We sell motion equipment for microscopes, and our sales staff need something they can run on a table in front of laboratory customers. The product is a motorised XY specimen stage for an inverted microscope. It has fast fine focus for the specimen and for the objective, and it is shown on a stand that visitors recognise as a microscope. Nobody looks through it, so it needs no lamp or light path. We expect to make 200 a year.

Visitors load a slide, drive the stage by joystick and push it by hand with the power off. It must run quietly and stay where it is left. Staff change the objective with the stage in place.

It must take:
- ISO 8037 slides, 76 × 26 × 1 mm, and 35 mm dishes
- standard 160 × 110 mm stage inserts, with the specimen focus unit removed
- a 20× objective: M25 × 0.75 thread, 60 mm from shoulder to specimen, 43 mm long beyond the shoulder, 24 mm barrel

The controller is separate. Our range drives stepper, brushless and piezo motors.

| Need | Target or limit |
|---|---|
| XY travel | at least 120 × 75 mm |
| XY stage thickness, covers included | at most 36 mm |
| XY stage mass | at most 4.5 kg |
| Load centred on the stage | 40 N |
| Drive force, and holding force without power | at least 5 N per axis |
| Speed | at least 100 mm/s |
| Position reading | 0.2 µm or finer |
| Specimen fine focus, carrying 4 N | at least 0.15 mm |
| Objective fine focus | at least 0.08 mm |
| Free height over the lowered objective | at least 50 mm |
| Whole display | at most 900 × 900 mm, 600 mm high |
| Surroundings | 20 to 40 °C; wiped with water and 70% ethanol |

We are a small precision equipment maker with milling, turning, assembly and electronics benches. Outside suppliers cover sheet metal, castings, mouldings, extrusions, forgings, printing, wire erosion, technical ceramics, springs, gears, circuit boards and coatings.

## Design

## What the stage has to move

The payload is 40 N, or 4.1 kg. I estimate the moving plates and the specimen focus unit at another 4.0 kg. At 7 N of thrust, 7 / 8.1 = 0.9 m/s², so 100 mm/s is reached in about 6 mm. Modest force is enough. The hard demands are a thin stage, silence and holding without power.

I design for 135 × 85 mm of travel, which leaves margin over the 120 × 75 mm asked, with hard stops 2.5 mm beyond each end.

## Choices that settle the layout

| Choice | Alternative | At the brief's limits | Result |
|---|---|---|---|
| Drive | self-locking screw, 1.5 mm lead | 100 / 1.5 = 67 rev/s, or 4,000 rpm | too noisy |
| Drive | linear motor | no force without power; needs a brake | more height and parts |
| Axes | one complete 18 mm layer on the other | 18 + 18 + 2.4 of covers = 38.4 mm | over 36 mm |
| Guides | size 12 ball guides, 13 mm high against 8 | 5 mm more per axis: 42.4 mm | over 36 mm |
| Fine focus | plain piezo stacks | 0.1% stroke: 150 mm of stack for 0.15 mm | far too tall |

So each axis gets an ultrasonic piezo motor and crossed-roller guides. The X rails lie front and back and the Y rails left and right, so the layers can overlap by 6 mm. The top plate sinks into the middle plate, and the three plates stand 30 mm high.

## Guides that stay loaded at the ends

A roller cage travels half as far as its plate. At the X stop, 225 mm rails offset by 70 mm still overlap by 155 mm, enough for a 145 mm cage. In Y, 175 − 45 = 130 mm holds a 125 mm cage.

A centred load sits 70 mm out at the X stop. The last roller is then at 35 + 70 = 105 mm, so the load stays between rollers. In Y the figures are 45 and 82.5 mm.

Set screws push one rail per axis to take out play, and that rail has 0.5 mm free behind it. All three plates are aluminium. Across the 176 mm X span, a steel base would grow 0.04 mm less than an aluminium middle plate over 20 K and disturb the preload.

## A motor that also brakes

A 36 × 16 × 4 mm piezo plate swings an alumina tip against an alumina bar bonded to a moving rail. Two springs at 21 N press the tip. With friction of 0.2, 42 × 0.2 = 8.4 N holds the axis. A third 21 N spring keeps the plate against its carrier's wall, well above the thrust. Friction at that wall can take about 4 N from the tip's preload, which leaves 7.6 N of hold.

The two tip springs bear on a yoke with a set screw behind it. Backed out 2 mm, it frees the tip while the guides are adjusted. It is then turned in flush from the stage opening.

An optical head reads a scale to 0.1 µm. Hall switches trip 0.3 to 2.3 mm past the rated travel, just before the stops.

## Two small focus strokes

Around the specimen, three steel flexures turn a 36 µm stack stroke into height. At a gain of 7 the ideal stroke is 252 µm, and bending takes some of it. They stand at (70, 0) and (−35, ±50) mm, so their centroid is the optical axis.

The objective hangs on two leaves in an aluminium flexure. A lever with arms of 14 and 2.5 mm gives 24 × 5.6 = 134 µm before losses.

For coarse focus, a Tr8 × 1.5 screw moves the objective scanner 86 mm on a ball guide. Its thread slope, 1.5 / (π × 7.25) = 0.07, is below ordinary friction, so it does not sink. A rack would need a brake.

In focus, the objective's 4 mm radius tip reaches 0.5 mm into the top plate's opening. At the XY stops the opening's edge is still 7 mm from the axis. The tip has widened to 4.5 mm radius at that height, which leaves 2.5 mm.

## A microscope without optics

The stage is held by three M4 screws: one on the foot's front boss and two on the pillar. Foot and pillar are separate castings because the foot draws upward while the arched pillar draws sideways. The cap, head and condenser housing carry almost nothing, so they are hollow polyurethane. An 800 mm slab of foamed PVC keeps the display steady.

## Pieces and processes at 200 a year

| Pieces | Material | Process and what it asks |
|---|---|---|
| Stage plates, scanner frame, cover and platform, slide holder, objective ring, slider, flexure covers | aluminium 6061-T6 | milled, anodised; round inside corners |
| Focus post | aluminium 6061-T6 | milled, painted |
| Eyepieces; focus knob | aluminium 6061-T6; brass C360 | turned |
| Focus flexure | aluminium 7075-T6 | milled, then wire-cut; straight through cuts |
| Lift flexures | stainless steel 17-4PH | milled, aged, wire-cut |
| Friction bars and tips; piezo plates | alumina; PZT | fired and ground; plain sections |
| Motor carriers; lids | PEEK; PET | milled; laser-cut |
| Springs; yokes | stainless steel 304 | coiled; sawn |
| Slide clips | stainless spring steel 301 | laser-cut and bent |
| Well and lead covers | aluminium 5052-H32 | laser-cut |
| Cable clamps; stop pads | PA12; polyurethane rubber | printed; laser-cut |
| Sensor boards | FR4 | etched and soldered |
| Foot, pillar | aluminium A356 | sand-cast, relieved, milled, painted; draft and stock on seats |
| Cap, head, condenser housing | cast polyurethane | vacuum-cast in soft moulds, painted |
| Plinth plate; slab | aluminium 5052-H32; foamed PVC | laser-cut and painted; routed |

Bought: rails and cages, read heads and scales, piezo stacks and gauges, sockets, ball guide, lead screw and nut, set collar, objective, lenses, magnets and fasteners.

## Closing the axes in the right order

1. Fit rails, motors, read heads, boards and leads to the open plates.
2. Lower the top plate on to the middle plate, slide in the Y cages, fit the end screws, set the preload, then turn in the yoke screw. Repeat for X on the base.
3. Build the stand with its coarse focus, screw it to the plinth and fit the objective scanner.
4. Screw on the stage, then the specimen focus unit, slide holder and clips.

For shipping, one M4 screw from below locks all three plates.

## Check against the brief

| Target | Verdict |
|---|---|
| Travel 120 × 75 mm | met: 135 × 85 mm |
| Slides, dishes, inserts, objective | met: 77 × 26.6 mm slide nest, 40.5 mm dish seat, 160.2 × 110.2 mm opening, M25 × 0.75 ring, in focus 84.5 mm up of 86 mm |
| Thickness 36 mm | met: 32.4 mm over cover screws |
| Stage mass 4.5 kg | not shown yet: with only the upper plates pocketed it would be 4.75 kg, so pockets from below take 126 cm³ × 2.7 g/cm³ = 0.34 kg out of the base plate too; 4.75 − 0.34 = 4.41 kg, which leaves only 90 g, or 2%, for the estimate's error; the stage must be weighed before the sag test and release, and if it is over, the middle plate needs more pockets |
| Load 40 N | to be tested for sag; stays between the rollers at both ends |
| Drive and hold 5 N | to be tested: 7 N rated drive, 7.6 N calculated hold |
| Speed 100 mm/s | to be tested |
| Quiet running, pushing by hand without power | to be tested: the tip is calculated to slip at about 8 N |
| Reading 0.2 µm | met: 0.1 µm |
| Specimen focus 0.15 mm with 4 N | to be tested: 0.25 mm ideal |
| Objective focus 0.08 mm | to be tested: 0.13 mm ideal |
| Free height 50 mm | met: 260 − 196 = 64 mm; the objective's 4.5 mm thread unscrews upward, so it can be changed with the stage in place |
| Display 900 × 900 × 600 mm | met: 800 × 800 × 529 mm |
| 20 to 40 °C, wiping | to be tested |

I accept these weak spots:
- The specimen focus controls mean height but not tilt.
- Its window is only 94 × 68 mm.
- The housings are not sealed, so they may be wiped but not flooded.
- An objective with a shorter working distance needs the XY travel limited.

One point stays open. A limit switch may trip only 0.2 mm before the hard stop, but braking from 100 mm/s takes about 6 mm. The controller must therefore slow the stage by the scale's reading, and the buyer has yet to confirm that it can.

In solid PVC the slab alone would weigh 800 × 800 × 30 mm × 1.4 g/cm³ = 27 kg, too much for one person to lift on to a table. So it is of foamed PVC, at 0.6 g/cm³ about 11 kg, and the whole display comes to about 32 kg. That is a lift for two people, who each get a 300 mm grip, 20 mm high, routed under the slab's left or right edge.

The plinth screws are tightened to 1.5 N·m, which pulls with about 1,250 N. Standard 12 mm washers would press on the foam with 16 MPa and sink in; 30 mm washers bring this down to 1.9 MPa. Before release the whole display must be weighed and tried for tipping.

design.py (build123d, millimetres) builds the pieces and their assembly, and ends with product, the parts list, where each made piece names the folder of its shop programs. Its other words: bodies: what moves as one, the first standing still; joins: how the copies of a body hold; joints: a tree, each at 0 in the pose drawn; holds_by: the pair that keeps a setting, or hand, or load; stops: copies that meet at the end of a range; couples: gears, screws, belts and cables; order: each copy with the way it comes from, and how far; show: about six seconds of the product at work; prop: only held or worked on; planet: wheels on a carrier; carries: the load of its use; yearly: how many are made in a year; spec: the ratings, loads, sizes and flows of such a product; aside: pushed off its place meanwhile; harnesses: wires and cables with their ends, holds and runs, cut to length. Part 1 of 2:

FILE: design.py
"""Ultrasonic piezo XY microscope stage, with Z scanner and objective scanner, on a demonstration stand."""
import math
from collections import namedtuple

from build123d import *


# The optical axis is x = y = 0.
PITCH = {2: 0.4, 2.5: 0.45, 3: 0.5, 4: 0.7, 5: 0.8, 6: 1, 9: 0.5}
SOCKET_D, SOCKET_NUT = 9, (12, 9, 2)  # push-pull sockets of size 0, M9 x 0.5
CLEAR = {2: 2.4, 2.5: 2.9, 3: 3.4, 4: 4.5, 5: 5.5, 6: 6.6}
CUT, FLIP = Mode.SUBTRACT, Rot(180, 0, 0)
RIGHT, LEFT, FRONT, BACK = Rot(0, 90, 0), Rot(0, -90, 0), Rot(90, 0, 0), Rot(-90, 0, 0)

# Plinth and stand; the stand only displays the stages: it has no lamp or light path, and its eyepieces are dummies
SLAB, SLAB_T, SHEET, SHEET_T, PLINTH_Y = 800, 30, 660, 4, -18
SOLE, DECK, STEP, SEAM = SLAB_T + SHEET_T, 93, 166, 182
FOOT_PLAN = [(78, -251), (80, 114, 25), (91, 140, 35), (92, 220)]
FOOT_DRAFT, FOOT_R = 3, 13
FOOT_WALL, COVER_WALL, STOCK = 7, 4, 3
TOWER_BACK, STEP_BACK, NOSE = -169, -156, -54
CAP_SIDE = [(-243, SEAM), (-239, 250, 14), (-262, 269), (-226, 320, 16), (-175, 298, 30), (TOWER_BACK, SEAM)]
CAP_HALF, CAP_LEAN, CAP_LINE = 70, 4, 197
CREASE = ((-170, 74), (-186, 174))
PILLAR_SIDE = [(173, DECK - STOCK - 1), (216, DECK - STOCK - 1), (212, 290, 200), (133, 526, 62), (NOSE, 529, 6), (NOSE, 498, 6), (113, 504, 48), (175, 295, 160)]
PILLAR_HALF, PILLAR_LEAN, PILLAR_DRAFT = 86, 5.7, 1.2  # the pillar is a casting of its own
PILLAR_WINDOWS = ([(65, DECK - 5), (57, 216, 8)], [(55, 239, 6), (50, 297, 20)])
SHELF_SIDE = [(118, 263), (140, 263), (176, 238), (190, 238), (190, 217), (168, 217), (118, 242, 4)]
LAMP_Y, LAMP_R, LAMP_Z, LAMP_BACK, LAMP_HEEL = -15, 33, 435, 135, 20
HEAD = Pos(0, -262, 269) * Rot(90 - math.degrees(math.atan2(36, 51)), 0, 0) * Pos(0, 52, 0)  # z runs along the eyepieces
HEAD_L, EYE_GAP, EYEPIECE_L, EYE_BORE, LENS_D = 88, 66, 48, 18, 24
HEAD_SECTIONS = [(0, (10, -46), (52, -14), (50, -3), (40, 2)), (55, (10, -47), (58, -6), (54, 24), (42, 34)), (HEAD_L, (10, -47), (58, -6), (56, 14), (42, 24))]
SLEEVE_D, SLEEVE_L = 23.2, 12  # standard eyepiece sleeve
EYEPIECE_RIBS = [(22, 0), (22, 12), (20, 14), (20, 16), (21, 17), (21, 24), (18.5, 26.5), (18.5, 29), (19.5, 30), (19.5, 36),
                 (17.5, 38), (17.5, 40), (18.5, 41), (18.5, EYEPIECE_L - 1), (17.5, EYEPIECE_L)]
PLINTH_SCREWS = [Pos(s * x, y, 8) * FLIP for x, y in ((48, -105), (58, 150)) for s in (-1, 1)]
PLINTH_WASHER, PLINTH_BORE = (30, 6.4, 1.5), 31  # broad, so as not to sink into the foamed slab
PILLAR_SCREWS = [Pos(s * 75, y, DECK - FOOT_WALL) * FLIP for y in (184, 202) for s in (-1, 1)]
CAP_SCREWS = [Pos(s * 54, -206, SEAM - FOOT_WALL) * FLIP for s in (-1, 1)]
SPIGOT, SPIGOT_AT = (50, 26), Pos(0, -15)
LAMP_SCREWS = [Pos(0, y, 490) * FLIP for y in (0, 60)]

# XY stage; heights from the underside of the base plate
STAGE_Z, STAGE_L, STAGE_W, STAGE_H, CORNER = 260, 400, 235, 30, 8
BASE_T, WEB_TOP, GAP, TOP_L = 11.5, 19.5, 0.5, 327
EAR_W, EAR_L = 114, 22
APERTURE, INSERT_PLAY, LEDGE = (160, 110), 0.2, 3  # stage insert 160 x 110
STAGE_SCREWS = [Pos(x, s * (STAGE_W + EAR_L) / 2, 7) for x, s in ((0, -1), (-40, 1), (40, 1))]
STAGE_SOCKETS = [Pos(STAGE_L / 2, y, BASE_T / 2) * RIGHT for y in (-68, 102)]
LOOP_Y, LOOP_X, BAY_END = (91, 115), 20, 125  # channel of the rolling loop; the middle plate never uncovers it or the motor bay
LOOP_BULGE = ((-55, LOOP_X - 5), (LOOP_Y[0], 117))  # beside the ear the channel is wider, where the loop swings out
WELLS = [Pos(0, socket.position.Y) for socket in STAGE_SOCKETS]
WELL_X, WELL_W, WELL_H, COVER_T = (112, STAGE_L / 2 - 5), 14, 10.3, 1  # the sockets are wired from below, under a closed top face
WELL_SCREWS = [Pos(x, s * (WELL_W / 2 + 3), -COVER_T) * FLIP for x, s in ((132, -1), (180, 1))]
LEAD_SCREWS = [Pos(x, 107, WEB_TOP + COVER_T) for x in (117, 137)]
LEAD_PIT, LEAD_GROOVE = ((118, 136), (70, 100)), ((LOOP_X + 8, 136), (90.5, 100))  # way of the Y leads through and under the middle plate
TRANSPORT_LOCK = Pos(-103, -60)  # for shipping, an M4 x 30 goes up through all three plates here

# One drive, twice: u along the travel, w inward from the driven guide, heights as for the X axis
Drive = namedtuple("Drive", "frame span travel rail cage plate top adjusted")
X_DRIVE = Drive(Pos(0, -98, 0), 176, 135, 225, 145, STAGE_L, BASE_T, 0)
Y_DRIVE = Drive(Pos(154.5, 0, 12) * Rot(0, 0, 90), 309, 85, 175, 125, STAGE_W, WEB_TOP - 12, 1)
DRIVES, THRUST = (X_DRIVE, Y_DRIVE), 7
RAIL_W, RAIL_H, RAIL_Z, RAIL_GAP = 9, 8, 9, 0.7  # crossed roller guides of size 3, 18 x 8
RAIL_PITCH, RAIL_END, RAIL_HOLE_W, END_HOLE_W, RAIL_GRIP = 50, 12.5, 5.5, 4.6, 2  # every other hole takes no screw and is left out
ROLLER, ROLLER_L, ROLLER_PITCH, RELIEF = 3, 2.8, 5, (1, 2.5)
FLOOR, CEILING = RAIL_Z - RAIL_H / 2 - GAP, RAIL_Z + RAIL_H / 2 + GAP
BAY_W, OVERRUN, SPARE = 40.5, 2.5, 15
BAR_T, BAR_H, TIP_H, TIP_L = 1.5, 6, 2, 4
PIEZO, MOTOR_U, PIEZO_Z = (36, 16, 4), -36, 6
PIEZO_W = RAIL_W + BAR_T + TIP_H
CARRIER_L, CARRIER_W, CARRIER_TOP, LID_T = 56, (11.5, 42.5), 10.1, 0.8
SPRING_D, SPRING_WIRE, SPRING_FITTED, SPRING_FREE = 4, 0.7, 6.5, 8.3
# 21 N each: two press the tip on the bar, the third holds the plate against the carrier's wall
SPRINGS = [Pos(u, PIEZO_W + PIEZO[1]) for u in (-9, 9)] + [Pos(-PIEZO[0] / 2, 17) * Rot(0, 0, 90)]
YOKE, YOKE_W = (23, 1.5), PIEZO_W + PIEZO[1] + SPRING_FITTED
# Backed out by 2, it leaves the tip free while the guides are set; it is then turned in from the aperture until it is flush
YOKE_SCREW, YOKE_SCREW_L = Pos(0, CARRIER_W[1], 7) * BACK, 6
COMMON_W, COMMON_GROOVE = 19, (2.5, 1)  # for the lead of the common electrode, which is the plate's underside
MOTOR_SCREWS = [Pos(s * 24, w, CARRIER_TOP + LID_T) for s, w in ((-1, 27), (1, 34))]
BOARD, BOARD_U, BOARD_W, BOARD_Z = (38, 22, 1.6), 43, 28.5, 5.3
BOARD_HOLES, HALL = [(-7.5, 0), (7.5, 0)], (5, -8)
READ_HEAD, READ_HEAD_AT = (16, 12.7, 6.7), Pos(2, 31, FLOOR)
READ_HEAD_SCREWS = [Pos(u, 0, -FLOOR) * FLIP for u in (-5, 5)]
MOTOR_NETS = {"USM_COM": "brown", "USM_A": "orange", "USM_B": "violet"}
ENCODER_NETS = {"GND": "black", "+5V": "red", "ENC_A": "yellow", "ENC_B": "pink", "ENC_Z": "blue"}
SENSOR_NETS = {**ENCODER_NETS, "LIM_N": "grey", "LIM_P": "white"}
SCALE, MAGNET, MAGNET_REACH = (6, 0.3), (5, 2), 7.2  # a Hall switch trips 4.9 to 6.9 before the magnet (N35 to N42) is over it
STOP_W, PIN, PAD = 16.5, (3, 8), (6, 3)
CLAMP_H, LOOM_D, LOOM_Z, LOOP_SHELF = 3.5, 2.4, 1.1, FLOOR + 2
CLAMP_SCREW = Pos(0, 4.5, CLAMP_H)
BASE_CLAMPS = [Pos(104, STAGE_SOCKETS[0].position.Y, FLOOR), *[Pos(x, LOOP_Y[1] - 4, LOOP_SHELF) * Rot(0, 0, 180) for x in (LOOP_X, 104)]]
MIDDLE_CLAMP = Pos(LOOP_X, LOOP_Y[0] + 4, BASE_T + GAP) * Rot(0, 180, 0)

# Z scanner; heights from its underside
SCANNER, SCANNER_R, SCANNER_COVER_T, WINDOW = (224, 152, 20), 6, 2, (94, 68)
SCANNER_ROOM, SCANNER_FLOOR, PANEL = (194, 128), 2.5, 3
LIP, LIP_H = 1, 3  # the cover drips into the platform's well, which is open below
PLATFORM_WELL, PLATFORM, OPENING, CURB = ([v + 2 * more for v in WINDOW] for more in (2.5, 5.5, 6.5, 8.5))
SCANNER_SCREWS = [Pos(sx * 104, sy * 68, 12) for sx in (-1, 1) for sy in (-1, 1)]
SCANNER_COVER_SCREWS = [Pos(sx * x, sy * y, SCANNER[2]) for x, y in ((60, 70), (104, 32)) for sx in (-1, 1) for sy in (-1, 1)]
SCANNER_SOCKET, SCANNER_SEAM_Y = Pos(SCANNER[0] / 2, 48, 10) * RIGHT, 28
STACK, LONG_STACK, SHORT_STACK, LEAF = 5, 36, 24, 0.4
AMPLIFIER, GAIN, STACK_ROOM, STACK_SCREW_L = (10, 44, 12), 7, 0.7, 4
LIFT_SCREW = Pos(0, (LONG_STACK - GAP) / 2 + STACK_SCREW_L) * BACK  # turned in until the flexure gauges 11.50 high, which gives 120 N and a level platform
# Their centroid is the optical axis, so the three gauge bridges in parallel read the specimen's height
AMPLIFIERS = [Pos(x, y, SCANNER_FLOOR + AMPLIFIER[2] / 2) * Rot(0, 0, turn) for x, y, turn in ((70, 0, 0), (-35, 50, 90), (-35, -50, -90))]
FLANGE_Z = SCANNER_FLOOR + AMPLIFIER[2]
CURB_TOP = FLANGE_Z - 1  # stops a platform that is leant on, 0.25 past the end of its stroke
PAD_SCREWS = [turn * Pos(x, 0, AMPLIFIER[2] / 2 + SCANNER_FLOOR) for turn in (FLIP, Rot()) for x in (-2.5, 2.5)]
HOLDER_Z, HOLDER_T, SLIDE, NEST = 5, 3, (76, 26, 1), (77, 26.6)  # ISO 8037 slide
DISH_SEAT, DISH_DEPTH, DISH_HOLE = 40.5, 1.5, 30  # 35 mm Petri dish
HOLDER_TOP = HOLDER_Z + HOLDER_T
HOLDER_SCREWS = [Pos(sx * 41, sy * 28, HOLDER_TOP) for sx in (-1, 1) for sy in (-1, 1)]
CLIPS = [Pos(x, 26, HOLDER_TOP) for x in (-17, 17)]
CLIP_W, CLIP_T, CLIP_R, CLIP_TAIL = 7, 0.3, 1.5, 4
CLIP_FLATS, CLIP_BENDS = (8, 2, 9.7, 3.5, 3), (35, -45, 20, 40)  # a foot with ramps of 10 degrees, which rides over edges, and a tab to lift it by

# Objective scanner; heights from its underside. In focus, 84.5 up, the objective clears the stage over its whole travel
FOCUS_Z, FOCUS_TRAVEL = 138, 86
FLEXURE_W, FLEXURE_Y, FLEXURE_H, COLUMN, SIDE_T = 36, (24, 50), 41, 5, 2
RING_D, RING_H, SHOULDER, SHOULDER_D, NOSEPIECE = 38, 12, 15, 28, (25, 0.75)  # M25 objective thread, 60 from shoulder to specimen
FOCUS_STACK, ROOF_SLIT = Pos(0, 41.5, 5.5), (38.4, 38.8)
NECK, NECK_L, ROOT_R, LEVER_ARM = 0.3, 2.5, 0.35, 2.5
FOCUS_PRELOAD = FOCUS_STACK * Pos(0, 0, -STACK_SCREW_L) * FLIP  # turned in until the ring has risen 0.1
RING_SCREWS = [Pos(x, FLEXURE_Y[0] - 5, 24) * FRONT for x in (-9, 9)]
CARRIER_SCREWS = [Pos(x, FLEXURE_Y[1] + 5, 10.5) * BACK for x in (-10.5, 10.5)]
SIDE_SCREWS = [Pos(s * (FLEXURE_W / 2 + SIDE_T), 47, z) * turn for s, turn in ((-1, LEFT), (1, RIGHT)) for z in (5, 36)]
FOCUS_SOCKET = Pos(-FLEXURE_W / 2 - SIDE_T, 37, 17) * LEFT

# Coarse focus: a self-locking lead screw moves the scanner along a preloaded ball guide
SPINDLE, LEAD_D, LEAD, LEAD_L = Pos(0, 76), 8, 1.5, 145
SLIDER_W, SLIDER_Y, SLIDER_Z = 30, (FLEXURE_Y[1], 92), (-4, 23)
GUIDE_RAIL, CARRIAGE, GUIDE_H, CARRIAGE_Z = (8, 12, 120), (10, 27, 35), 13, 10.5  # miniature guide of size 12
GUIDE = SPINDLE * Pos(SLIDER_W / 2 + GUIDE_H, 0, FOCUS_Z + CARRIAGE_Z + FOCUS_TRAVEL / 2)  # the middle of the rail's seat
CARRIAGE_AT = GUIDE * Pos(0, 0, -FOCUS_Z - FOCUS_TRAVEL / 2)
GUIDE_SCREWS = [Pos(-3.5, 0, z) * LEFT for z in range(-50, 51, 25)]
CARRIAGE_SCREWS = [Pos(-GUIDE_H - 7, y, z) * LEFT for y in (-10, 10) for z in (-7.5, 7.5)]
POST, POST_TOP = (16, 28), STAGE_Z - 2
POST_SCREWS = [SPINDLE * Pos(GUIDE.position.X + POST[0] / 2, y, DECK - FOOT_WALL) * FLIP for y in (-8, 8)]
NUT_AT, NUT_FLANGE, NUT_BODY = SPINDLE * Pos(0, 0, SLIDER_Z[0]), (22, 3.5), (10.2, 11.5)
NUT_SCREWS = [Pos(x, 0, -NUT_FLANGE[1]) * FLIP for x in (-8, 8)]
PEDESTAL, BEARING_L, JOURNAL = 103, 15, 8
KNOB_AT, KNOB_D, KNOB_Z, HUB_D, HUB_DEPTH = SPINDLE * Pos(0, 0, PEDESTAL), 38, (2, 13), 18, 16
HUB_H = FOCUS_Z + SLIDER_Z[0] - NUT_FLANGE[1] - 3 - PEDESTAL  # the lower stop: the heads of the nut's M3 screws land on the hub
KNOB_SCREW = Pos(0, -HUB_D / 2, HUB_H - 4) * FRONT
COLLAR, COLLAR_SCREW_L = (16, LEAD_D, 8), 6  # set collar DIN 705 A 8, the upper stop
COLLAR_AT = SPINDLE * Pos(0, 0, FOCUS_Z + FOCUS_TRAVEL + SLIDER_Z[1])
COLLAR_SCREW = Pos(-LEAD_D / 2 - COLLAR_SCREW_L, 0, COLLAR[2] / 2) * LEFT
KNOB_WASHER, DRAG_H, E_CLIP = (16, 8.4, 1.6), 1, (12, 6, 0.7)
E_CLIP_Z = -BEARING_L - DRAG_H - KNOB_WASHER[2] - E_CLIP[2]

STAGE, FOCUS = Pos(0, 0, STAGE_Z), Pos(0, 0, FOCUS_Z)
TOP = STAGE * Pos(0, 0, STAGE_H)
GAUGE = (4, 4, 0.2)
GAUGES = [*[TOP * a * Pos(STACK / 2, 7) * RIGHT for a in AMPLIFIERS], FOCUS * FOCUS_STACK * Pos(-STACK / 2, 0, 14) * LEFT]


# Features

def block(xs, ys, zs, r=0, at=Pos(), mode=Mode.ADD):
    """A box with rounded upright edges; a side is a range, or a width about 0."""
    (x0, x1), (y0, y1) = (sorted(v) if isinstance(v, tuple) else (-v / 2, v / 2) for v in (xs, ys))
    with BuildSketch(Plane(at * Pos((x0 + x1) / 2, (y0 + y1) / 2, zs[0]))) as plan:
        RectangleRounded(x1 - x0, y1 - y0, r) if r else Rectangle(x1 - x0, y1 - y0)
    extrude(plan.sketch, zs[1] - zs[0], mode=mode)


def pocket(xs, ys, zs, r=0, at=Pos()):
    block(xs, ys, zs, r, at, CUT)


def slot(at, length, width, depth):
    with BuildSketch(Plane(at)) as plan:
        SlotCenterToCenter(length, width)
    extrude(plan.sketch, -depth, mode=CUT)


def rounds(places, d, z0, z1, mode=Mode.ADD):
    with Locations(*[place * Pos(0, 0, (z0 + z1) / 2) for place in places]):
        Cylinder(d / 2, abs(z1 - z0), mode=mode)


def holes(places, d, z0, z1):
    rounds(places, d, z0, z1, CUT)


def tapped(screws, d, grip, depth):
    """Threads that begin grip below the screws' heads, drilled three pitches deeper."""
    holes(screws, d, -grip, -grip - depth)
    holes(screws, d - PITCH[d], -grip, -grip - depth - 3 * PITCH[d])


def counterbored(screws, d, grip, head, depth):
    holes(screws, CLEAR[d], 0, -grip)
    holes(screws, head, 0, depth)


def countersunk(screws, d, grip):
    holes(screws, CLEAR[d], 0, -grip)
    with Locations(*screws):
        Cone(0, 1.14 * d, 1.14 * d, align=(Align.CENTER, Align.CENTER, Align.MAX), mode=CUT)


def outline(points, plane=Plane.XY):
    """A polygon through (u, v) or (u, v, corner radius)."""
    with BuildSketch(plane) as shape:
        Polygon(*[p[:2] for p in points], align=None)
        for u, v, r in (p for p in points if len(p) == 3):
            fillet(shape.vertices().sort_by_distance((u, v, 0))[0], r)
    return shape.sketch


def both_sides(half):
    return half + [(-p[0], *p[1:]) for p in reversed(half)]


def turned(points):
    with BuildPart() as part:
        revolve(outline(points, Plane.XZ), Axis.Z)
    return part.part


# Places in a drive

def guides(drive):
    return [drive.frame, drive.frame * Pos(0, drive.span) * Rot(0, 0, 180)]


def rails(drive, upper):
    return [guide * Pos(0, 0, RAIL_Z) * (Rot() if upper else FLIP) for guide in guides(drive)]


def middle_rollers(drive):
    return [STAGE * rail * Rot(45, 0, 0) for rail in rails(drive, True)]


def stations(drive):
    return [RAIL_END - drive.rail / 2 + k * RAIL_PITCH for k in range(drive.rail // RAIL_PITCH + 1)]


def rail_screws(drive, on):
    return [rail * Pos(u, RAIL_HOLE_W, RAIL_H / 2 + RAIL_GRIP) for rail in on for u in stations(drive)]


def end_screws(drive, on):
    return [rail * Pos(s * drive.rail / 2, END_HOLE_W) * turn for rail in on for s, turn in ((-1, LEFT), (1, RIGHT))]


def preload_screws(drive):
    """One at each rail screw; in the middle a pair, which passes the stand's screw."""
    return [guides(drive)[drive.adjusted] * Pos(u, -RAIL_W - 8, RAIL_Z - 1) * FRONT for at in stations(drive) for u in ([at] if at else [-12, 12])]


def motor(drive):
    return drive.frame * Pos(MOTOR_U, 0)


def board(drive):
    return drive.frame * Pos(BOARD_U, BOARD_W, BOARD_Z)


def board_screws(drive):
    return [board(drive) * Pos(u, w, BOARD[2]) for u, w in BOARD_HOLES]


def read_head_screws(drive):
    return [drive.frame * READ_HEAD_AT * screw for screw in READ_HEAD_SCREWS]


def magnets(drive):
    return [drive.frame * Pos(BOARD_U + s * (drive.travel / 2 + HALL[0] + MAGNET_REACH), BOARD_W + HALL[1], CEILING - MAGNET[1] / 2) for s in (-1, 1)]


def stop(drive):
    return guides(drive)[1] * Pos(0, STOP_W, drive.top - PAD[1])


def stop_gap(drive):
    return drive.travel + 2 * OVERRUN + PIN[0] + PAD[0]


# XY stage

def lower_half(drive, bay_end):
    """What a drive needs in the plate under it: rail seats, motor bay and stop slot."""
    for k, guide in enumerate(guides(drive)):
        behind = GAP if k == drive.adjusted else 0  # the adjusted rail bears on its set screws only
        pocket(drive.plate, (-RAIL_W - behind, 0), (FLOOR + GAP, CEILING), at=guide)
        pocket(drive.plate, (0, RAIL_W + BAR_T + GAP), (FLOOR, CEILING), at=guide)
    pocket((MOTOR_U - CARRIER_L / 2 - 6, bay_end), (0, BAY_W), (FLOOR, CEILING), 5, drive.frame)
    pocket(CARRIER_L + 2, (RAIL_W, CARRIER_W[1] + 5), (FLOOR, CEILING), 4.5, motor(drive))
    pocket(10, (BAY_W, BAY_W + 15), (FLOOR, CEILING), at=motor(drive))  # way of the key to the yoke screw
    countersunk(read_head_screws(drive), 2, FLOOR)
    rounds(board_screws(drive), 6, -BOARD[2], FLOOR - BOARD_Z - BOARD[2])
    slot(stop(drive) * Pos(0, 0, PAD[1]), stop_gap(drive), PAD[0], PAD[1])
    counterbored(rail_screws(drive, rails(drive, False)), 4, RAIL_GRIP, 8.5, 5)
    holes(board_screws(drive) + [motor(drive) * screw for screw in MOTOR_SCREWS], 2.5, 0, -11)
    holes(preload_screws(drive), 4, -8, 2.5)


def upper_half(drive):
    """What a drive needs in the plate over it: rail seats and room for motor, scale and magnets."""
    under = drive.top + GAP
    for guide in guides(drive):
        pocket(drive.plate, (0, RAIL_W), (under, CEILING - GAP), at=guide)
        pocket(drive.plate, (-RAIL_W - GAP, 0), (under, CEILING), at=guide)
    reach = (MOTOR_U - CARRIER_L / 2 - drive.travel / 2 - 5, 140)
    pocket(reach, (RAIL_W + 2, CARRIER_W[1] + 1.5 if under < CARRIER_TOP else BAY_W), (under, CEILING), 5, drive.frame)
    counterbored(rail_screws(drive, rails(drive, True)), 4, RAIL_GRIP, 8.5, 5)
    holes(magnets(drive), MAGNET[0] + 0.1, 0, MAGNET[1])
    holes([stop(drive)], PIN[0], 0, 11)


def make_base_plate():
    with BuildPart() as part:
        block(STAGE_L, STAGE_W, (0, BASE_T))
        block(EAR_W, STAGE_W + 2 * EAR_L, (0, BASE_T))
        fillet(part.edges().filter_by(Axis.Z), CORNER)
        pocket(2 * APERTURE[0], APERTURE[1], (0, BASE_T), 12)
        lower_half(X_DRIVE, BAY_END)
        for end, floor in ((BAY_END, LOOP_SHELF), (LOOP_X - 5, FLOOR)):
            pocket((LOOP_X - 105, end), LOOP_Y, (floor, BASE_T), 5)
        pocket(*LOOP_BULGE, (FLOOR, BASE_T), 5)
        for well in WELLS:
            pocket(WELL_X, WELL_W, (0, WELL_H), 2.5, well)
            tapped([well * screw for screw in WELL_SCREWS], 2.5, COVER_T, 6)
        holes([TRANSPORT_LOCK], CLEAR[4], 0, BASE_T)
        for xs, ys in (((-197, -163), (-84, 64)), ((163, 197), (-52, 64)), ((-160, -110), (-84, -58)), ((-96, -73), (-84, -58)), ((-197, -88), (91, 114.5))):
            pocket(xs, ys, (0, BASE_T - 2), 7)  # lightening, from below, under a closed top face
        holes(STAGE_SOCKETS, SOCKET_D, 0, -5)
        counterbored(STAGE_SCREWS, 4, 7, 8.5, 5)
        holes(preload_screws(X_DRIVE), CLEAR[4], 2.5, 30)
        holes([clamp * CLAMP_SCREW for clamp in BASE_CLAMPS], 2.5, 0, -12)
    return part.part


def make_middle_plate():
    under = BASE_T + GAP
    with BuildPart() as part:
        block(STAGE_L, STAGE_W, (under, STAGE_H), CORNER)
        pocket(TOP_L + 2 * GAP, STAGE_W, (WEB_TOP, STAGE_H))
        pocket(APERTURE[0] + 50, APERTURE[1], (under, STAGE_H), 12)
        lower_half(Y_DRIVE, 84)
        upper_half(X_DRIVE)
        for s in (-1, 1):
            pocket((s * 174, s * 196), (-84, 64), (under, STAGE_H - 3), 7)  # lightening
        holes(preload_screws(Y_DRIVE), CLEAR[4], 2.5, 30)
        pocket(*LEAD_PIT, (under + FLOOR, WEB_TOP), 4.5)
        pocket(*LEAD_GROOVE, (under, under + FLOOR + GAP), 4.5)
        holes(LEAD_SCREWS, 2.5, 0, -9)
        holes([TRANSPORT_LOCK], CLEAR[4], under, WEB_TOP)
        holes([MIDDLE_CLAMP * CLAMP_SCREW], 2.5, 0, -16)
    return part.part


def make_top_plate():
    under = WEB_TOP + GAP
    with BuildPart() as part:
        block(TOP_L, STAGE_W, (under, STAGE_H), 3)
        pocket(*(v + INSERT_PLAY for v in APERTURE), (STAGE_H - 4, STAGE_H), 3.5)
        pocket(*(v - 2 * LEDGE for v in APERTURE), (under, STAGE_H), 7)
        upper_half(Y_DRIVE)
        pocket(STAGE_W, (0, RAIL_W + 4), (0, CEILING - 1.5), at=Y_DRIVE.frame)
        for s in (-1, 1):
            pocket(190, (s * 61, s * 112), (under, STAGE_H - 3), 7)  # lightening
        pocket((-131, -111), 224, (under, STAGE_H - 3), 7)
        holes([Pos(0, 0, STAGE_H) * screw for screw in SCANNER_SCREWS], 4, -12, -22)
        holes([TRANSPORT_LOCK], 4, under, STAGE_H)
    return part.part


def make_well_cover():
    with BuildPart() as part:
        block((WELL_X[0] - 3, WELL_X[1] + 2), WELL_W + 12, (-COVER_T, 0), 4)
        holes(WELL_SCREWS, CLEAR[2.5], 0, -COVER_T)
    return part.part


def make_lead_cover():
    """Shuts the end of the Y bay, which the top plate leaves."""
    with BuildPart() as part:
        block((112, 142.5), (72, 111), (WEB_TOP, WEB_TOP + COVER_T), 2)
        holes(LEAD_SCREWS, CLEAR[2.5], 0, -COVER_T)
    return part.part


def make_rail(drive):
    apex = ROLLER / math.sqrt(2)
    with BuildPart() as part:
        block(drive.rail, (RAIL_GAP, RAIL_W), (-RAIL_H / 2, RAIL_H / 2))
        extrude(outline([(0, -apex), (apex, 0), (0, apex)], Plane.YZ), drive.rail / 2, both=True, mode=CUT)
        pocket(drive.rail, (0, RELIEF[1]), (-RELIEF[0] / 2, RELIEF[0] / 2))
        holes(rail_screws(drive, [Pos()]), 4, 0, -11)
        tapped(end_screws(drive, [Pos()]), 2.5, 0, 6)
    return part.part


def make_cage(drive):
    count = drive.cage // ROLLER_PITCH // 2
    with BuildPart() as part:
        Box(drive.cage, 0.6, RAIL_H - 1)
        holes([Rot(45, 0, 0)], ROLLER + 0.1, -ROLLER / 2, ROLLER / 2)
        rounds([Pos(k * ROLLER_PITCH) * Rot(45 * (-1) ** k, 0, 0) for k in range(-count, count + 1) if k], ROLLER, -ROLLER_L / 2, ROLLER_L / 2)
    return part.part


def make_middle_roller():
    with BuildPart() as part:
        Cylinder(ROLLER / 2, ROLLER_L)
    return part.part


def make_friction_bar(drive):
    with BuildPart() as part:
        block(drive.travel + SPARE, (RAIL_W, RAIL_W + BAR_T), (FLOOR + 1, FLOOR + 1 + BAR_H))
    return part.part


def make_scale(drive):
    with BuildPart() as part:
        block(drive.travel + SPARE, SCALE[0], (-SCALE[1], 0))
    return part.part


def make_piezo_plate():
    with BuildPart() as part:
        block(PIEZO[0], (PIEZO_W, PIEZO_W + PIEZO[1]), (PIEZO_Z, PIEZO_Z + PIEZO[2]))
    return part.part


def make_friction_tip():
    with BuildPart() as part:
        section = both_sides([(0.5, PIEZO_W - TIP_H), (TIP_L / 2, PIEZO_W - 0.5), (TIP_L / 2, PIEZO_W)])
        extrude(outline(section, Plane.XY.offset(PIEZO_Z)), PIEZO[2])
    return part.part


def make_motor_carrier():
    inside = (PIEZO_Z, CARRIER_TOP)
    with BuildPart() as part:
        block(CARRIER_L, CARRIER_W, (FLOOR, CARRIER_TOP), 2)
        pocket((-PIEZO[0] / 2 - 1, PIEZO[0] / 2), (0, PIEZO_W + PIEZO[1] + 2), inside, 1.5)
        for at in SPRINGS:
            pocket(SPRING_D + 0.2, (0, SPRING_FITTED), inside, at=at)
        pocket(SPRING_D + 4, (SPRING_FITTED - 3, SPRING_FITTED), inside, 1.2, SPRINGS[2])
        pocket(YOKE[0] + 2, (YOKE_W - 1, YOKE_W + YOKE[1] + 2), inside, 1.2)
        pocket((10, CARRIER_L), COMMON_GROOVE[0], (PIEZO_Z - COMMON_GROOVE[1], CARRIER_TOP), 1.2, Pos(0, COMMON_W))
        holes([YOKE_SCREW], 3, 0, -YOKE_SCREW_L - 1)
        holes(MOTOR_SCREWS, CLEAR[2.5], 0, -7)
    return part.part


def make_spring_yoke():
    with BuildPart() as part:
        block(YOKE[0], (YOKE_W, YOKE_W + YOKE[1]), (PIEZO_Z, PIEZO_Z + SPRING_D))
    return part.part


def make_motor_lid():
    with BuildPart() as part:
        block(CARRIER_L, CARRIER_W, (CARRIER_TOP, CARRIER_TOP + LID_T), 2)
        pocket((-16, CARRIER_L), (PIEZO_W + 3, PIEZO_W + PIEZO[1] - 2), (FLOOR, CEILING), 2)  # way of the leads
        holes(MOTOR_SCREWS, CLEAR[2.5], 0, -LID_T)
    return part.part


def make_ring(d, bore, height):
    with BuildPart() as part:
        rounds([Pos()], d, 0, height)
        if bore:
            holes([Pos()], bore, 0, height)
    return part.part


def make_preload_spring():
    return make_ring(SPRING_D, SPRING_D - 2 * SPRING_WIRE, SPRING_FITTED)


def make_stop_pad():
    return make_ring(PAD[0], 0, PAD[1])


def make_encoder_board():
    with BuildPart() as part:
        block(BOARD[0], BOARD[1], (0, BOARD[2]))
        holes([Pos(*at) for at in BOARD_HOLES], 2.7, 0, BOARD[2])
    return part.part


def make_cable_clamp():
    with BuildPart() as part:
        block(8, (-2.8, 7.2), (0, CLAMP_H), 1)
        holes([Pos(0, 0, LOOM_Z) * RIGHT], LOOM_D, -4, 4)
        pocket(8, LOOM_D, (0, LOOM_Z))  # a saddle, set over the leads once they are laid
        holes([CLAMP_SCREW], CLEAR[2.5], 0, -CLAMP_H)
    return part.part


# Z scanner

def make_scanner_frame():
    height = SCANNER[2] - SCANNER_COVER_T
    with BuildPart() as part:
        block(*SCANNER[:2], (0, height), SCANNER_R)
        pocket(*SCANNER_ROOM, (SCANNER_FLOOR, height), 7)
        pocket((80, SCANNER[0] / 2 - PANEL), 22, (SCANNER_FLOOR, height), 4.5, Pos(0, SCANNER_SOCKET.position.Y))  # room for the socket's nut and cups
        block(*CURB, (SCANNER_FLOOR, CURB_TOP), 10)
        pocket(*OPENING, (0, height), 8)
        holes([Pos(SCANNER[0] / 2 + 3.5, SCANNER_SEAM_Y)], 9, 0, height)
        counterbored(SCANNER_SCREWS, 4, 12, 8, 8)
        countersunk([a * screw for a in AMPLIFIERS for screw in PAD_SCREWS[:2]], 2, SCANNER_FLOOR)
        tapped(SCANNER_COVER_SCREWS, 2, SCANNER_COVER_T, 5)
        holes([SCANNER_SOCKET], SOCKET_D, 0, -PANEL)
    return part.part


def make_scanner_cover():
    heights = (SCANNER[2] - SCANNER_COVER_T, SCANNER[2])
    with BuildPart() as part:
        block(*SCANNER[:2], heights, SCANNER_R)
        block(*(v + 2 * LIP for v in WINDOW), (heights[0] - LIP_H, heights[0]), 4 + LIP)
        pocket(*WINDOW, (0, SCANNER[2]), 4)
        holes(SCANNER_SCREWS, 8, 0, 8)
        countersunk(SCANNER_COVER_SCREWS, 2, SCANNER_COVER_T)
    return part.part


def make_amplifier():
    """A rhombus of four leaves that gets over 0.2 lower as its stack grows by 36 microns."""
    end, pad, top, inner = (LONG_STACK + GAP) / 2, 3, AMPLIFIER[2] / 2, STACK / 2 + STACK_ROOM
    knee = inner + (end - pad) / GAIN  # drawn as cut, though the preload lowers it and the platform by 0.5
    outside = [(AMPLIFIER[1] / 2, inner + LEAF), (end, inner + LEAF), (pad, knee + LEAF), (pad, top)]
    inside = [(end, inner), (pad, knee), (pad, inner)]
    with BuildPart() as part:
        for quarter, mode in ((outside, Mode.ADD), (inside, CUT)):
            half = [(y, -z) for y, z in reversed(quarter)] + quarter
            extrude(outline(both_sides(half), Plane.YZ), AMPLIFIER[0] / 2, both=True, mode=mode)
        holes(PAD_SCREWS, 2, 0, -6)
        holes([LIFT_SCREW], 3, 1, -STACK_SCREW_L)
    return part.part


def make_platform():
    with BuildPart() as part:
        block(*PLATFORM, (1, SCANNER[2] - SCANNER_COVER_T - GAP), 7)
        block((-58, 77), 112, (FLANGE_Z, FLANGE_Z + SCANNER_FLOOR), 4)
        pocket(*PLATFORM_WELL, (HOLDER_Z, SCANNER[2]), 5)
        pocket(74, 58, (0, HOLDER_Z), 8)
        countersunk([a * screw for a in AMPLIFIERS for screw in PAD_SCREWS[2:]], 2, SCANNER_FLOOR)
        holes(HOLDER_SCREWS, 3, -HOLDER_T, -HOLDER_TOP)
    return part.part


def make_slide_holder():
    with BuildPart() as part:
        block(*(v - 0.4 for v in WINDOW), (HOLDER_Z, HOLDER_TOP), 4)
        pocket(*NEST, (HOLDER_TOP - SLIDE[2], HOLDER_TOP))
        corners = [Pos(sx * (NEST[0] / 2 - 1), sy * (NEST[1] / 2 - 1), HOLDER_TOP) for sx in (-1, 1) for sy in (-1, 1)]
        holes(corners, 5, 0, -SLIDE[2])
        pocket(62, 22, (HOLDER_Z, HOLDER_TOP), 4)
        holes([Pos()], DISH_SEAT, HOLDER_TOP - DISH_DEPTH, HOLDER_TOP)
        holes([Pos()], DISH_HOLE, HOLDER_Z, HOLDER_TOP)
        pocket(16, 58, (HOLDER_Z, HOLDER_TOP), 6)  # room for fingers at the slide's edges
        countersunk(HOLDER_SCREWS, 3, HOLDER_T)
        holes(CLIPS, 3, 0, -HOLDER_T)
    return part.part


def make_slide_clip():
    at, way = Vector(0, CLIP_TAIL, CLIP_T / 2), Vector(0, -1, 0)
    with BuildPart() as part:
        with BuildSketch(Plane(at, x_dir=(1, 0, 0), z_dir=way)):
            Rectangle(CLIP_W, CLIP_T)
        with BuildLine():
            for flat, bend in zip(CLIP_FLATS, (*CLIP_BENDS, 0)):
                at = Line(at, at + way * flat) @ 1
                if bend:
                    centre = at + way.rotate(Axis.X, -math.copysign(90, bend)) * (CLIP_R + CLIP_T / 2)
                    at = TangentArc(at, centre + (at - centre).rotate(Axis.X, -bend), tangent=way) @ 1
                    way = way.rotate(Axis.X, -bend)
        sweep()
        holes([Pos()], 3.2, 0, CLIP_T)
    return part.part


# Objective scanner

def flexure_blank():
    with BuildPart() as part:
        block(FLEXURE_W - 2 * GAP, FLEXURE_Y, (0, FLEXURE_H))
        block(FLEXURE_W, (FLEXURE_Y[1] - COLUMN + 0.2, FLEXURE_Y[1]), (0, FLEXURE_H))
        tapped(SIDE_SCREWS, 2, SIDE_T, 5)
    return part.part


def make_focus_flexure():
    """Two leaves guide the front column; the stack lifts it 0.11 through a tie and a lever of 5.6 to 1, whose two necks lie along the force."""
    blank, front, back = flexure_blank(), FLEXURE_Y[0] + COLUMN, FLEXURE_Y[1] - COLUMN
    _, y, foot = FOCUS_STACK.position
    width, seat, cap, tie, pivot = FLEXURE_W - 2 * GAP, foot - GAP, foot + SHORT_STACK, front + 0.8, y + LEVER_ARM
    necks, leaves = (cap + 2, cap + 2 + NECK_L), (LEAF, ROOF_SLIT[0] - LEAF)
    roots = [(at + s * NECK / 2, z) for at in (y, pivot) for s in (-1, 1) for z in necks]
    roots += [(at, z) for at in (front, back) for z in leaves] + [(at, z) for at in (tie, tie + LEAF) for z in (seat, necks[1])]
    with BuildPart() as part:
        add(blank)
        pocket(width, (FLEXURE_Y[0], back), ROOF_SLIT)
        pocket(width, (front, back), leaves)
        block(width, (y - 4, back), (1, seat))  # seat of the preload screw
        block(width, (y - 1.5, y + 1.5), (cap, necks[0]))
        block(width, (pivot - 0.6, back), (cap + GAP, necks[0]))
        for at in (y, pivot):
            block(width, (at - NECK / 2, at + NECK / 2), necks)
        block(width, (front + LEAF, back - LEAF), (necks[1], leaves[1] - 0.6))  # lever
        block(width, (tie, tie + LEAF), (seat, necks[1]))
        block(width, (front, tie + 1), (1, seat))
        fillet([part.edges().filter_by(Axis.X).sort_by_distance((0, *root))[0] for root in roots], ROOT_R)
        holes(RING_SCREWS + CARRIER_SCREWS, 3, -5, -7 - COLUMN)
        holes([FOCUS_PRELOAD], 3, foot, -STACK_SCREW_L)
    return part.part


def make_side_cover():
    with BuildPart() as part:
        block((FLEXURE_W / 2, FLEXURE_W / 2 + SIDE_T), FLEXURE_Y, (0, FLEXURE_H))
        fillet(part.edges().filter_by(Axis.X), 1)
        countersunk(SIDE_SCREWS[2:], 2, SIDE_T)
    return part.part


def make_socket_cover():
    cover = mirror(make_side_cover(), Plane.YZ)
    with BuildPart() as part:
        add(cover)
        holes([FOCUS_SOCKET], SOCKET_D, 0, -SIDE_T)
    return part.part


def make_objective_ring():
    with BuildPart() as part:
        rounds([Pos()], RING_D, 0, RING_H)
        block(SHOULDER_D, (0, FLEXURE_Y[0]), (0, RING_H))
        fillet(part.edges().filter_by(Axis.Z).filter_by_position(Axis.Y, 5, 20), 7)
        rounds([Pos()], SHOULDER_D, RING_H, SHOULDER)
        block(SHOULDER_D, (0, FLEXURE_Y[0]), (RING_H, SHOULDER))
        block(SHOULDER_D, (FLEXURE_Y[0] - 5, FLEXURE_Y[0]), (RING_H, 30))
        holes([Pos()], NOSEPIECE[0], 0, SHOULDER)
        holes(RING_SCREWS, CLEAR[3], 0, -5)
    return part.part


def make_focus_slider():
    with BuildPart() as part:
        block(SLIDER_W, SLIDER_Y, SLIDER_Z, 2)
        holes([SPINDLE], NUT_BODY[0] + 0.8, *SLIDER_Z)  # the nut finds its place on the screw before it is tightened
        counterbored(CARRIER_SCREWS, 3, 5, 6, 40)
        counterbored([CARRIAGE_AT * screw for screw in CARRIAGE_SCREWS], 3, 7, 6, SLIDER_W)
        tapped([NUT_AT * screw for screw in NUT_SCREWS], 3, NUT_FLANGE[1], 7.5)
    return part.part


def make_focus_post():
    with BuildPart() as part:
        block((GUIDE.position.X, GUIDE.position.X + POST[0]), POST[1], (DECK, POST_TOP), at=SPINDLE)
        tapped([GUIDE * screw for screw in GUIDE_SCREWS], 3, 3.5, 8)
        tapped(POST_SCREWS, 5, FOOT_WALL, 15)
    return part.part


def make_focus_knob():
    journal, hub, rim, groove, (low, high) = JOURNAL / 2 - 0.025, HUB_D / 2, KNOB_D / 2, E_CLIP[1] / 2, KNOB_Z
    end, slit = E_CLIP_Z - 2, E_CLIP_Z + E_CLIP[2] + 0.05
    blank = turned([(0, end), (journal - 0.5, end), (journal, end + 0.5), (journal, E_CLIP_Z), (groove, E_CLIP_Z), (groove, slit), (journal, slit), (journal, 0),
                    (hub, 0), (hub, low), (rim - 1, low), (rim, low + 1), (rim, high - 1), (rim - 1, high), (hub, high), (hub, HUB_H), (0, HUB_H)])
    with BuildPart() as part:
        add(blank)
        holes([Pos()], LEAD_D, HUB_H - HUB_DEPTH - 1, HUB_H)
        holes([KNOB_SCREW], 4, 0, -hub)
    return part.part


# Stand

def make_plinth_slab():
    with BuildPart() as part:
        block(SLAB, SLAB, (0, SLAB_T), 6, Pos(0, PLINTH_Y))
        for s in (-1, 1):
            pocket((s * (SLAB / 2 - 40), s * (SLAB / 2 + 20)), 300, (0, 20), 12, Pos(0, PLINTH_Y))  # grips for two people
        counterbored(PLINTH_SCREWS, 6, SLAB_T, PLINTH_BORE, 8)
    return part.part


def make_plinth_plate():
    with BuildPart() as part:
        block(SHEET, SHEET, (SLAB_T, SOLE), 4, Pos(0, PLINTH_Y))
        holes(PLINTH_SCREWS, CLEAR[6], 0, -SOLE)
    return part.part


def foot_form(wall):
    """The outside of the foot and its tower, or with a wall the room in them."""
    plan = both_sides([(x - wall, y + wall * ((y < -200) - (y > 200)), *r) for x, y, *r in FOOT_PLAN])
    step = [(STEP_BACK - wall - 3, DECK - wall, 12)] if wall else [(STEP_BACK, DECK, 6), (STEP_BACK - 2, STEP, 5), (TOWER_BACK + 1, STEP, 4)]
    side = [(-260, 0), (230, 0), (230, DECK - wall), *step, (TOWER_BACK - wall, SEAM - wall), (-260, SEAM - wall)]
    with BuildPart() as form:
        extrude(outline(plan, Plane.XY.offset(SOLE - STOCK)), SEAM, dir=(0, 0, 1), taper=FOOT_DRAFT)
        for y0, y1, r in ((-260, -200, FOOT_R - wall), (190, 230, 5)):
            fillet(form.edges().filter_by(lambda e: abs(e.tangent_at().Z) > 0.9).filter_by_position(Axis.Y, y0, y1), r)
        extrude(outline(side, Plane.YZ), 100, both=True, mode=Mode.INTERSECT)
        rim = form.edges().filter_by(lambda e: DECK - wall - 1 < e.bounding_box().min.Z < SEAM - wall - 1 and (abs(e.center().X) > 30 or e.center().Y > 200))
        fillet(rim, 3)
        if wall:
            fillet(form.faces().sort_by(Axis.Z)[-1].edges(), 2.5)
            with Locations(*[(p.position.X, p.position.Y, (SOLE + DECK) / 2 - STOCK - 1) for p in PLINTH_SCREWS]):
                Cone(6.5, 8, DECK - SOLE, mode=CUT)
            fillet(form.edges(Select.LAST).group_by(Axis.Z)[-1], 3)
        else:
            for y, top in ((STAGE_SCREWS[0].position.Y, STAGE_Z + STOCK), (SPINDLE.position.Y, PEDESTAL + STOCK)):  # seats of the stage and the focus knob
                with Locations((0, y, (DECK + top) / 2)):
                    Cone(9 + (top - DECK) / 45, 9, top - DECK)
                fillet(form.edges(Select.LAST).sort_by(Axis.Z)[0], 3)
    return form.part


def make_foot():
    outside, room = foot_form(0), foot_form(FOOT_WALL)
    with BuildPart() as part:
        add(outside)
        add(room, mode=CUT)
        split(bisect_by=Plane.XY.offset(STAGE_Z), keep=Keep.BOTTOM)
        split(bisect_by=Plane.XY.offset(SOLE))
        for s in (-1, 1):
            low, high = (Vector(s * (FOOT_PLAN[0][0] + 2 - (z - SOLE) * math.tan(math.radians(FOOT_DRAFT))), y, z) for y, z in CREASE)
            length = (high - low).length
            add(Plane(low, z_dir=high - low) * turned([(0, 0), (3, 0, 2.5), (3, length, 2.5), (0, length)]), mode=CUT)
        tapped(PLINTH_SCREWS, 6, SOLE - 8, 16)
        tapped([STAGE * STAGE_SCREWS[0]], 4, 7, 11)
        holes([KNOB_AT], KNOB_D, 0, STOCK)
        holes([KNOB_AT], KNOB_WASHER[0] + 4, -BEARING_L, -BEARING_L - STOCK)
        holes([KNOB_AT], JOURNAL, 0, -BEARING_L)
        holes(PILLAR_SCREWS + POST_SCREWS, CLEAR[5], 0, -FOOT_WALL)
        holes(CAP_SCREWS, CLEAR[4], 0, -FOOT_WALL)
    return part.part


def leaning(half, z, angle):
    """The side face that stands at x = half at height z and leans inward."""
    return Plane(Pos(half, 0, z) * Rot(0, 90 - angle, 0))


def cap_form(inset):
    with BuildPart() as form:
        with BuildSketch(Plane.YZ):
            add(outline(CAP_SIDE))
            if inset:
                offset(amount=-inset, kind=Kind.INTERSECTION)
        extrude(amount=CAP_HALF)
        split(bisect_by=leaning(CAP_HALF - inset, SEAM, CAP_LEAN), keep=Keep.BOTTOM)
        fillet(form.faces().sort_by(Axis.X)[-1].edges().sort_by(Axis.Z)[1:], FOOT_R - 1 - inset)
        mirror(about=Plane.YZ)
    return form.part


def make_tower_cap():
    outside, under_line = cap_form(0), cap_form(1)
    with BuildPart() as part:
        add(outside)
        pocket(SHEET, SHEET, (CAP_LINE - 1.5, CAP_LINE))
        add(under_line)
        block(*(v - 0.8 for v in SPIGOT), (-1, 5), 6, HEAD * SPIGOT_AT)
        with BuildSketch(Plane((0, CAP_SCREWS[0].position.Y, SEAM))):
            RectangleRounded(96, 58, 10)
        extrude(amount=100, taper=3, mode=CUT)
        holes(CAP_SCREWS, 3.6, 0, -22)
    return part.part


def make_head():
    with BuildPart() as part:
        for z, *half in HEAD_SECTIONS:
            add(outline(both_sides([(*p, 6) for p in half]), Plane.XY.offset(z)))
        loft(ruled=True)
        with BuildSketch(Plane(SPIGOT_AT)):
            RectangleRounded(*SPIGOT, 6)
        extrude(amount=HEAD_L - 20, taper=1, mode=CUT)
        holes([Pos(s * EYE_GAP / 2, 0, HEAD_L) for s in (-1, 1)], SLEEVE_D + 0.3, 0, -SLEEVE_L - 2)
    return part.part


def make_eyepiece():
    seat = EYEPIECE_L - 7
    inside = [(15, EYEPIECE_L), (LENS_D / 2, EYEPIECE_L - 3), (LENS_D / 2, seat), (EYE_BORE / 2, seat), (EYE_BORE / 2, -SLEEVE_L)]
    return turned([(SLEEVE_D / 2, -SLEEVE_L), (SLEEVE_D / 2, 0), *EYEPIECE_RIBS, *inside])


def pillar_form():
    with BuildPart() as form:
        extrude(outline(PILLAR_SIDE, Plane.YZ), PILLAR_HALF + 2, dir=(1, 0, 0), taper=PILLAR_DRAFT)
        split(bisect_by=leaning(PILLAR_HALF, DECK, PILLAR_LEAN), keep=Keep.BOTTOM)
        fillet(form.faces().sort_by(Axis.X)[-1].edges().sort_by(Axis.Z)[1:], 4)
        extrude(outline(SHELF_SIDE[::-1], Plane.YZ), 48, dir=(1, 0, 0), taper=PILLAR_DRAFT)
        mirror(about=Plane.YZ)
    return form.part


def pillar_window(half):
    with BuildPart() as room:
        extrude(outline(both_sides(half), Plane.XZ.offset(-195)), 45, both=True)
        extrude(outline(SHELF_SIDE[::-1], Plane.YZ), 48, both=True, taper=PILLAR_DRAFT, mode=CUT)
    return room.part


def make_pillar():
    form, windows = pillar_form(), [pillar_window(half) for half in PILLAR_WINDOWS]
    with BuildPart() as part:
        add(form)
        add(windows, mode=CUT)
        split(bisect_by=Plane.XY.offset(DECK))
        pocket(EAR_W, (100, 150), (STAGE_Z, STAGE_Z + 10))
        tapped(PILLAR_SCREWS, 5, FOOT_WALL, 15)
        tapped([STAGE * screw for screw in STAGE_SCREWS[1:]], 4, 7, 11)
        tapped(LAMP_SCREWS, 4, 6, 16)
    return part.part


def make_condenser_housing():
    pillar = pillar_form()
    with BuildPart() as part:
        for wall, mode in ((0, Mode.ADD), (COVER_WALL, CUT)):
            with BuildPart(mode=mode) as form:
                rounds([Pos(0, LAMP_Y)], 2 * (LAMP_R - wall), LAMP_Z + wall, 510)
                block(2 * (LAMP_R - wall), (LAMP_Y, LAMP_BACK - wall), (LAMP_Z + wall, 510))
                fillet(form.edges().group_by(Axis.Z)[0].sort_by(Axis.Y)[-1], LAMP_HEEL - wall)
                fillet(form.edges().group_by(Axis.Z)[0].filter_by_position(Axis.Y, -100, 100), 8 - wall)
                split(bisect_by=Plane((0, 125, 480), z_dir=(0, 1, 1)), keep=Keep.BOTTOM)
        rounds(LAMP_SCREWS, 15, LAMP_SCREWS[0].position.Z - LAMP_Z - 1, -16)
        counterbored(LAMP_SCREWS, 4, 16, 8.5, 60)
        add(pillar, mode=CUT)
    return part.part


# Bought parts

def make_screw(standard, d, length):
    r = d / 2
    head = {"ISO4762": [(0.75 * d + 0.5, 0), (0.75 * d + 0.5, d), (0, d)], "ISO7380": [(0.94 * d, 0), (0.86 * d, 0.22 * d), (0.39 * d, 0.55 * d), (0, 0.55 * d)],
            "ISO10642": [(1.12 * d, 0), (0, 0)], "ISO4026": [(0, 0)], "TAPPING": [(4, 0), (4, 2), (2.6, 3.5), (0, 3.5)], "DIN921": [(3.5, 0), (3.5, 1.9), (0, 1.9)]}[standard]
    return turned([(0, -length), (0.76 * r, -length), (r, 0.12 * d - length), (r, -0.62 * d if standard == "ISO10642" else 0), *head])


def make_end_screw():
    screw = make_screw("DIN921", 2.5, 5)
    with BuildPart() as part:
        add(screw)
        pocket(8, 0.6, (1, 2))
    return part.part


def make_box(length, width, height):
    with BuildPart() as part:
        block(length, width, (0, height))
    return part.part


def make_socket():
    r = SOCKET_D / 2
    return turned([(0, -6), (r, -6), (r, 0), (5.5, 0), (5.5, 3), (r, 3), (r, 10), (3.5, 10), (3.5, 0), (0, 0)])


def make_objective():
    thread, collar = NOSEPIECE[0] / 2, SHOULDER_D / 2
    return turned([(0, -4.5), (thread, -4.5), (thread, 0), (collar, 0), (collar, 2), (12, 3), (12, 34), (11, 35), (9, 35), (9, 38), (4, 43), (0, 43)])


def make_read_head():
    with BuildPart() as part:
        block(*READ_HEAD[:2], (0, READ_HEAD[2]), 1)
        holes(READ_HEAD_SCREWS, 2, -FLOOR, -FLOOR - 5)
    return part.part


def make_guide_rail():
    height, width, length = GUIDE_RAIL
    with BuildPart() as part:
        block((-height, 0), width, (-length / 2, length / 2))
        counterbored(GUIDE_SCREWS, 3, 3.5, 6, height)
    return part.part


def make_guide_carriage():
    height, width, length = CARRIAGE
    with BuildPart() as part:
        block((-GUIDE_H, height - GUIDE_H), width, (-length / 2, length / 2))
        pocket((-GUIDE_RAIL[0], 0), GUIDE_RAIL[1], (-length / 2, length / 2))
        holes(CARRIAGE_SCREWS, 3, -7, -11)
    return part.part


def make_lead_screw():
    with BuildPart() as part:
        rounds([Pos()], LEAD_D, 0, LEAD_L)
        chamfer(part.edges().filter_by(GeomType.CIRCLE), 1)
    return part.part


def make_lead_nut():
    with BuildPart() as part:
        rounds([Pos()], NUT_FLANGE[0], -NUT_FLANGE[1], 0)
        rounds([Pos()], NUT_BODY[0], 0, NUT_BODY[1])
        holes([Pos()], LEAD_D, -NUT_FLANGE[1], NUT_BODY[1])
        holes(NUT_SCREWS, CLEAR[3], 0, -NUT_FLANGE[1])
    return part.part


def make_stop_collar():
    ring = make_ring(*COLLAR)
    with BuildPart() as part:
        add(ring)
        holes([COLLAR_SCREW], 4, 0, -COLLAR[0] / 2)
    return part.part


def make_e_clip():
    ring = make_ring(*E_CLIP)
    with BuildPart() as part:
        add(ring)
        pocket((0, E_CLIP[0]), E_CLIP[1] - 1, (0, E_CLIP[2]))
    return part.part


def each(place):
    """The places that place(drive) gives in both drives."""
    return [STAGE * at for drive in DRIVES for at in place(drive)]


def all_rails(drive):
    return rails(drive, False) + rails(drive, True)


def copies(piece, places, frame=Pos()):
    return [frame * place * piece for place in places]


if __name__ == "__main__":
    motors, eyes = each(lambda d: [motor(d)]), [HEAD * Pos(s * EYE_GAP / 2, 0, HEAD_L) for s in (-1, 1)]
    clamps = BASE_CLAMPS + [MIDDLE_CLAMP]
    assembly = Compound(children=[
        make_plinth_slab(),  # Plinth slab-1
        make_plinth_plate(),  # Plinth plate-1
        make_foot(),  # Stand foot-1
        make_pillar(),  # Pillar-1
        make_tower_cap(),  # Tower cap-1
        HEAD * make_head(),  # Binocular head-1
        make_condenser_housing(),  # Condenser housing-1

        *copies(make_eyepiece(), eyes),  # Eyepiece
        *copies(make_ring(LENS_D - 0.1, 0, 3), [eye * Pos(0, 0, EYEPIECE_L - 7) for eye in eyes]),  # Eye lens
        *copies(make_ring(*PLINTH_WASHER), PLINTH_SCREWS),  # Plinth washer
        *copies(make_screw("ISO4762", 6, 40), [screw * Pos(0, 0, PLINTH_WASHER[2]) for screw in PLINTH_SCREWS]),  # Plinth screw
        *copies(make_screw("ISO4762", 5, 20), PILLAR_SCREWS),  # Pillar screw
        *copies(make_screw("TAPPING", 4.2, 16), CAP_SCREWS),  # Cap screw
        *copies(make_screw("ISO4762", 4, 20), LAMP_SCREWS),  # Housing screw
        STAGE * make_base_plate(),  # Base plate-1
        STAGE * make_middle_plate(),  # Middle plate-1
        STAGE * make_top_plate(),  # Top plate-1
        *copies(make_screw("ISO4762", 4, 16), STAGE_SCREWS, STAGE),  # Stage screw
        *copies(make_rail(X_DRIVE), all_rails(X_DRIVE), STAGE),  # X rail
        *copies(make_rail(Y_DRIVE), all_rails(Y_DRIVE), STAGE),  # Y rail
        *copies(make_cage(X_DRIVE), rails(X_DRIVE, True), STAGE),  # X roller cage
        *copies(make_cage(Y_DRIVE), rails(Y_DRIVE, True), STAGE),  # Y roller cage
        *copies(make_middle_roller(), middle_rollers(X_DRIVE)),  # X roller
        *copies(make_middle_roller(), middle_rollers(Y_DRIVE)),  # Y roller
        *copies(make_screw("ISO7380", 4, 8), each(lambda d: rail_screws(d, all_rails(d)))),  # Rail screw
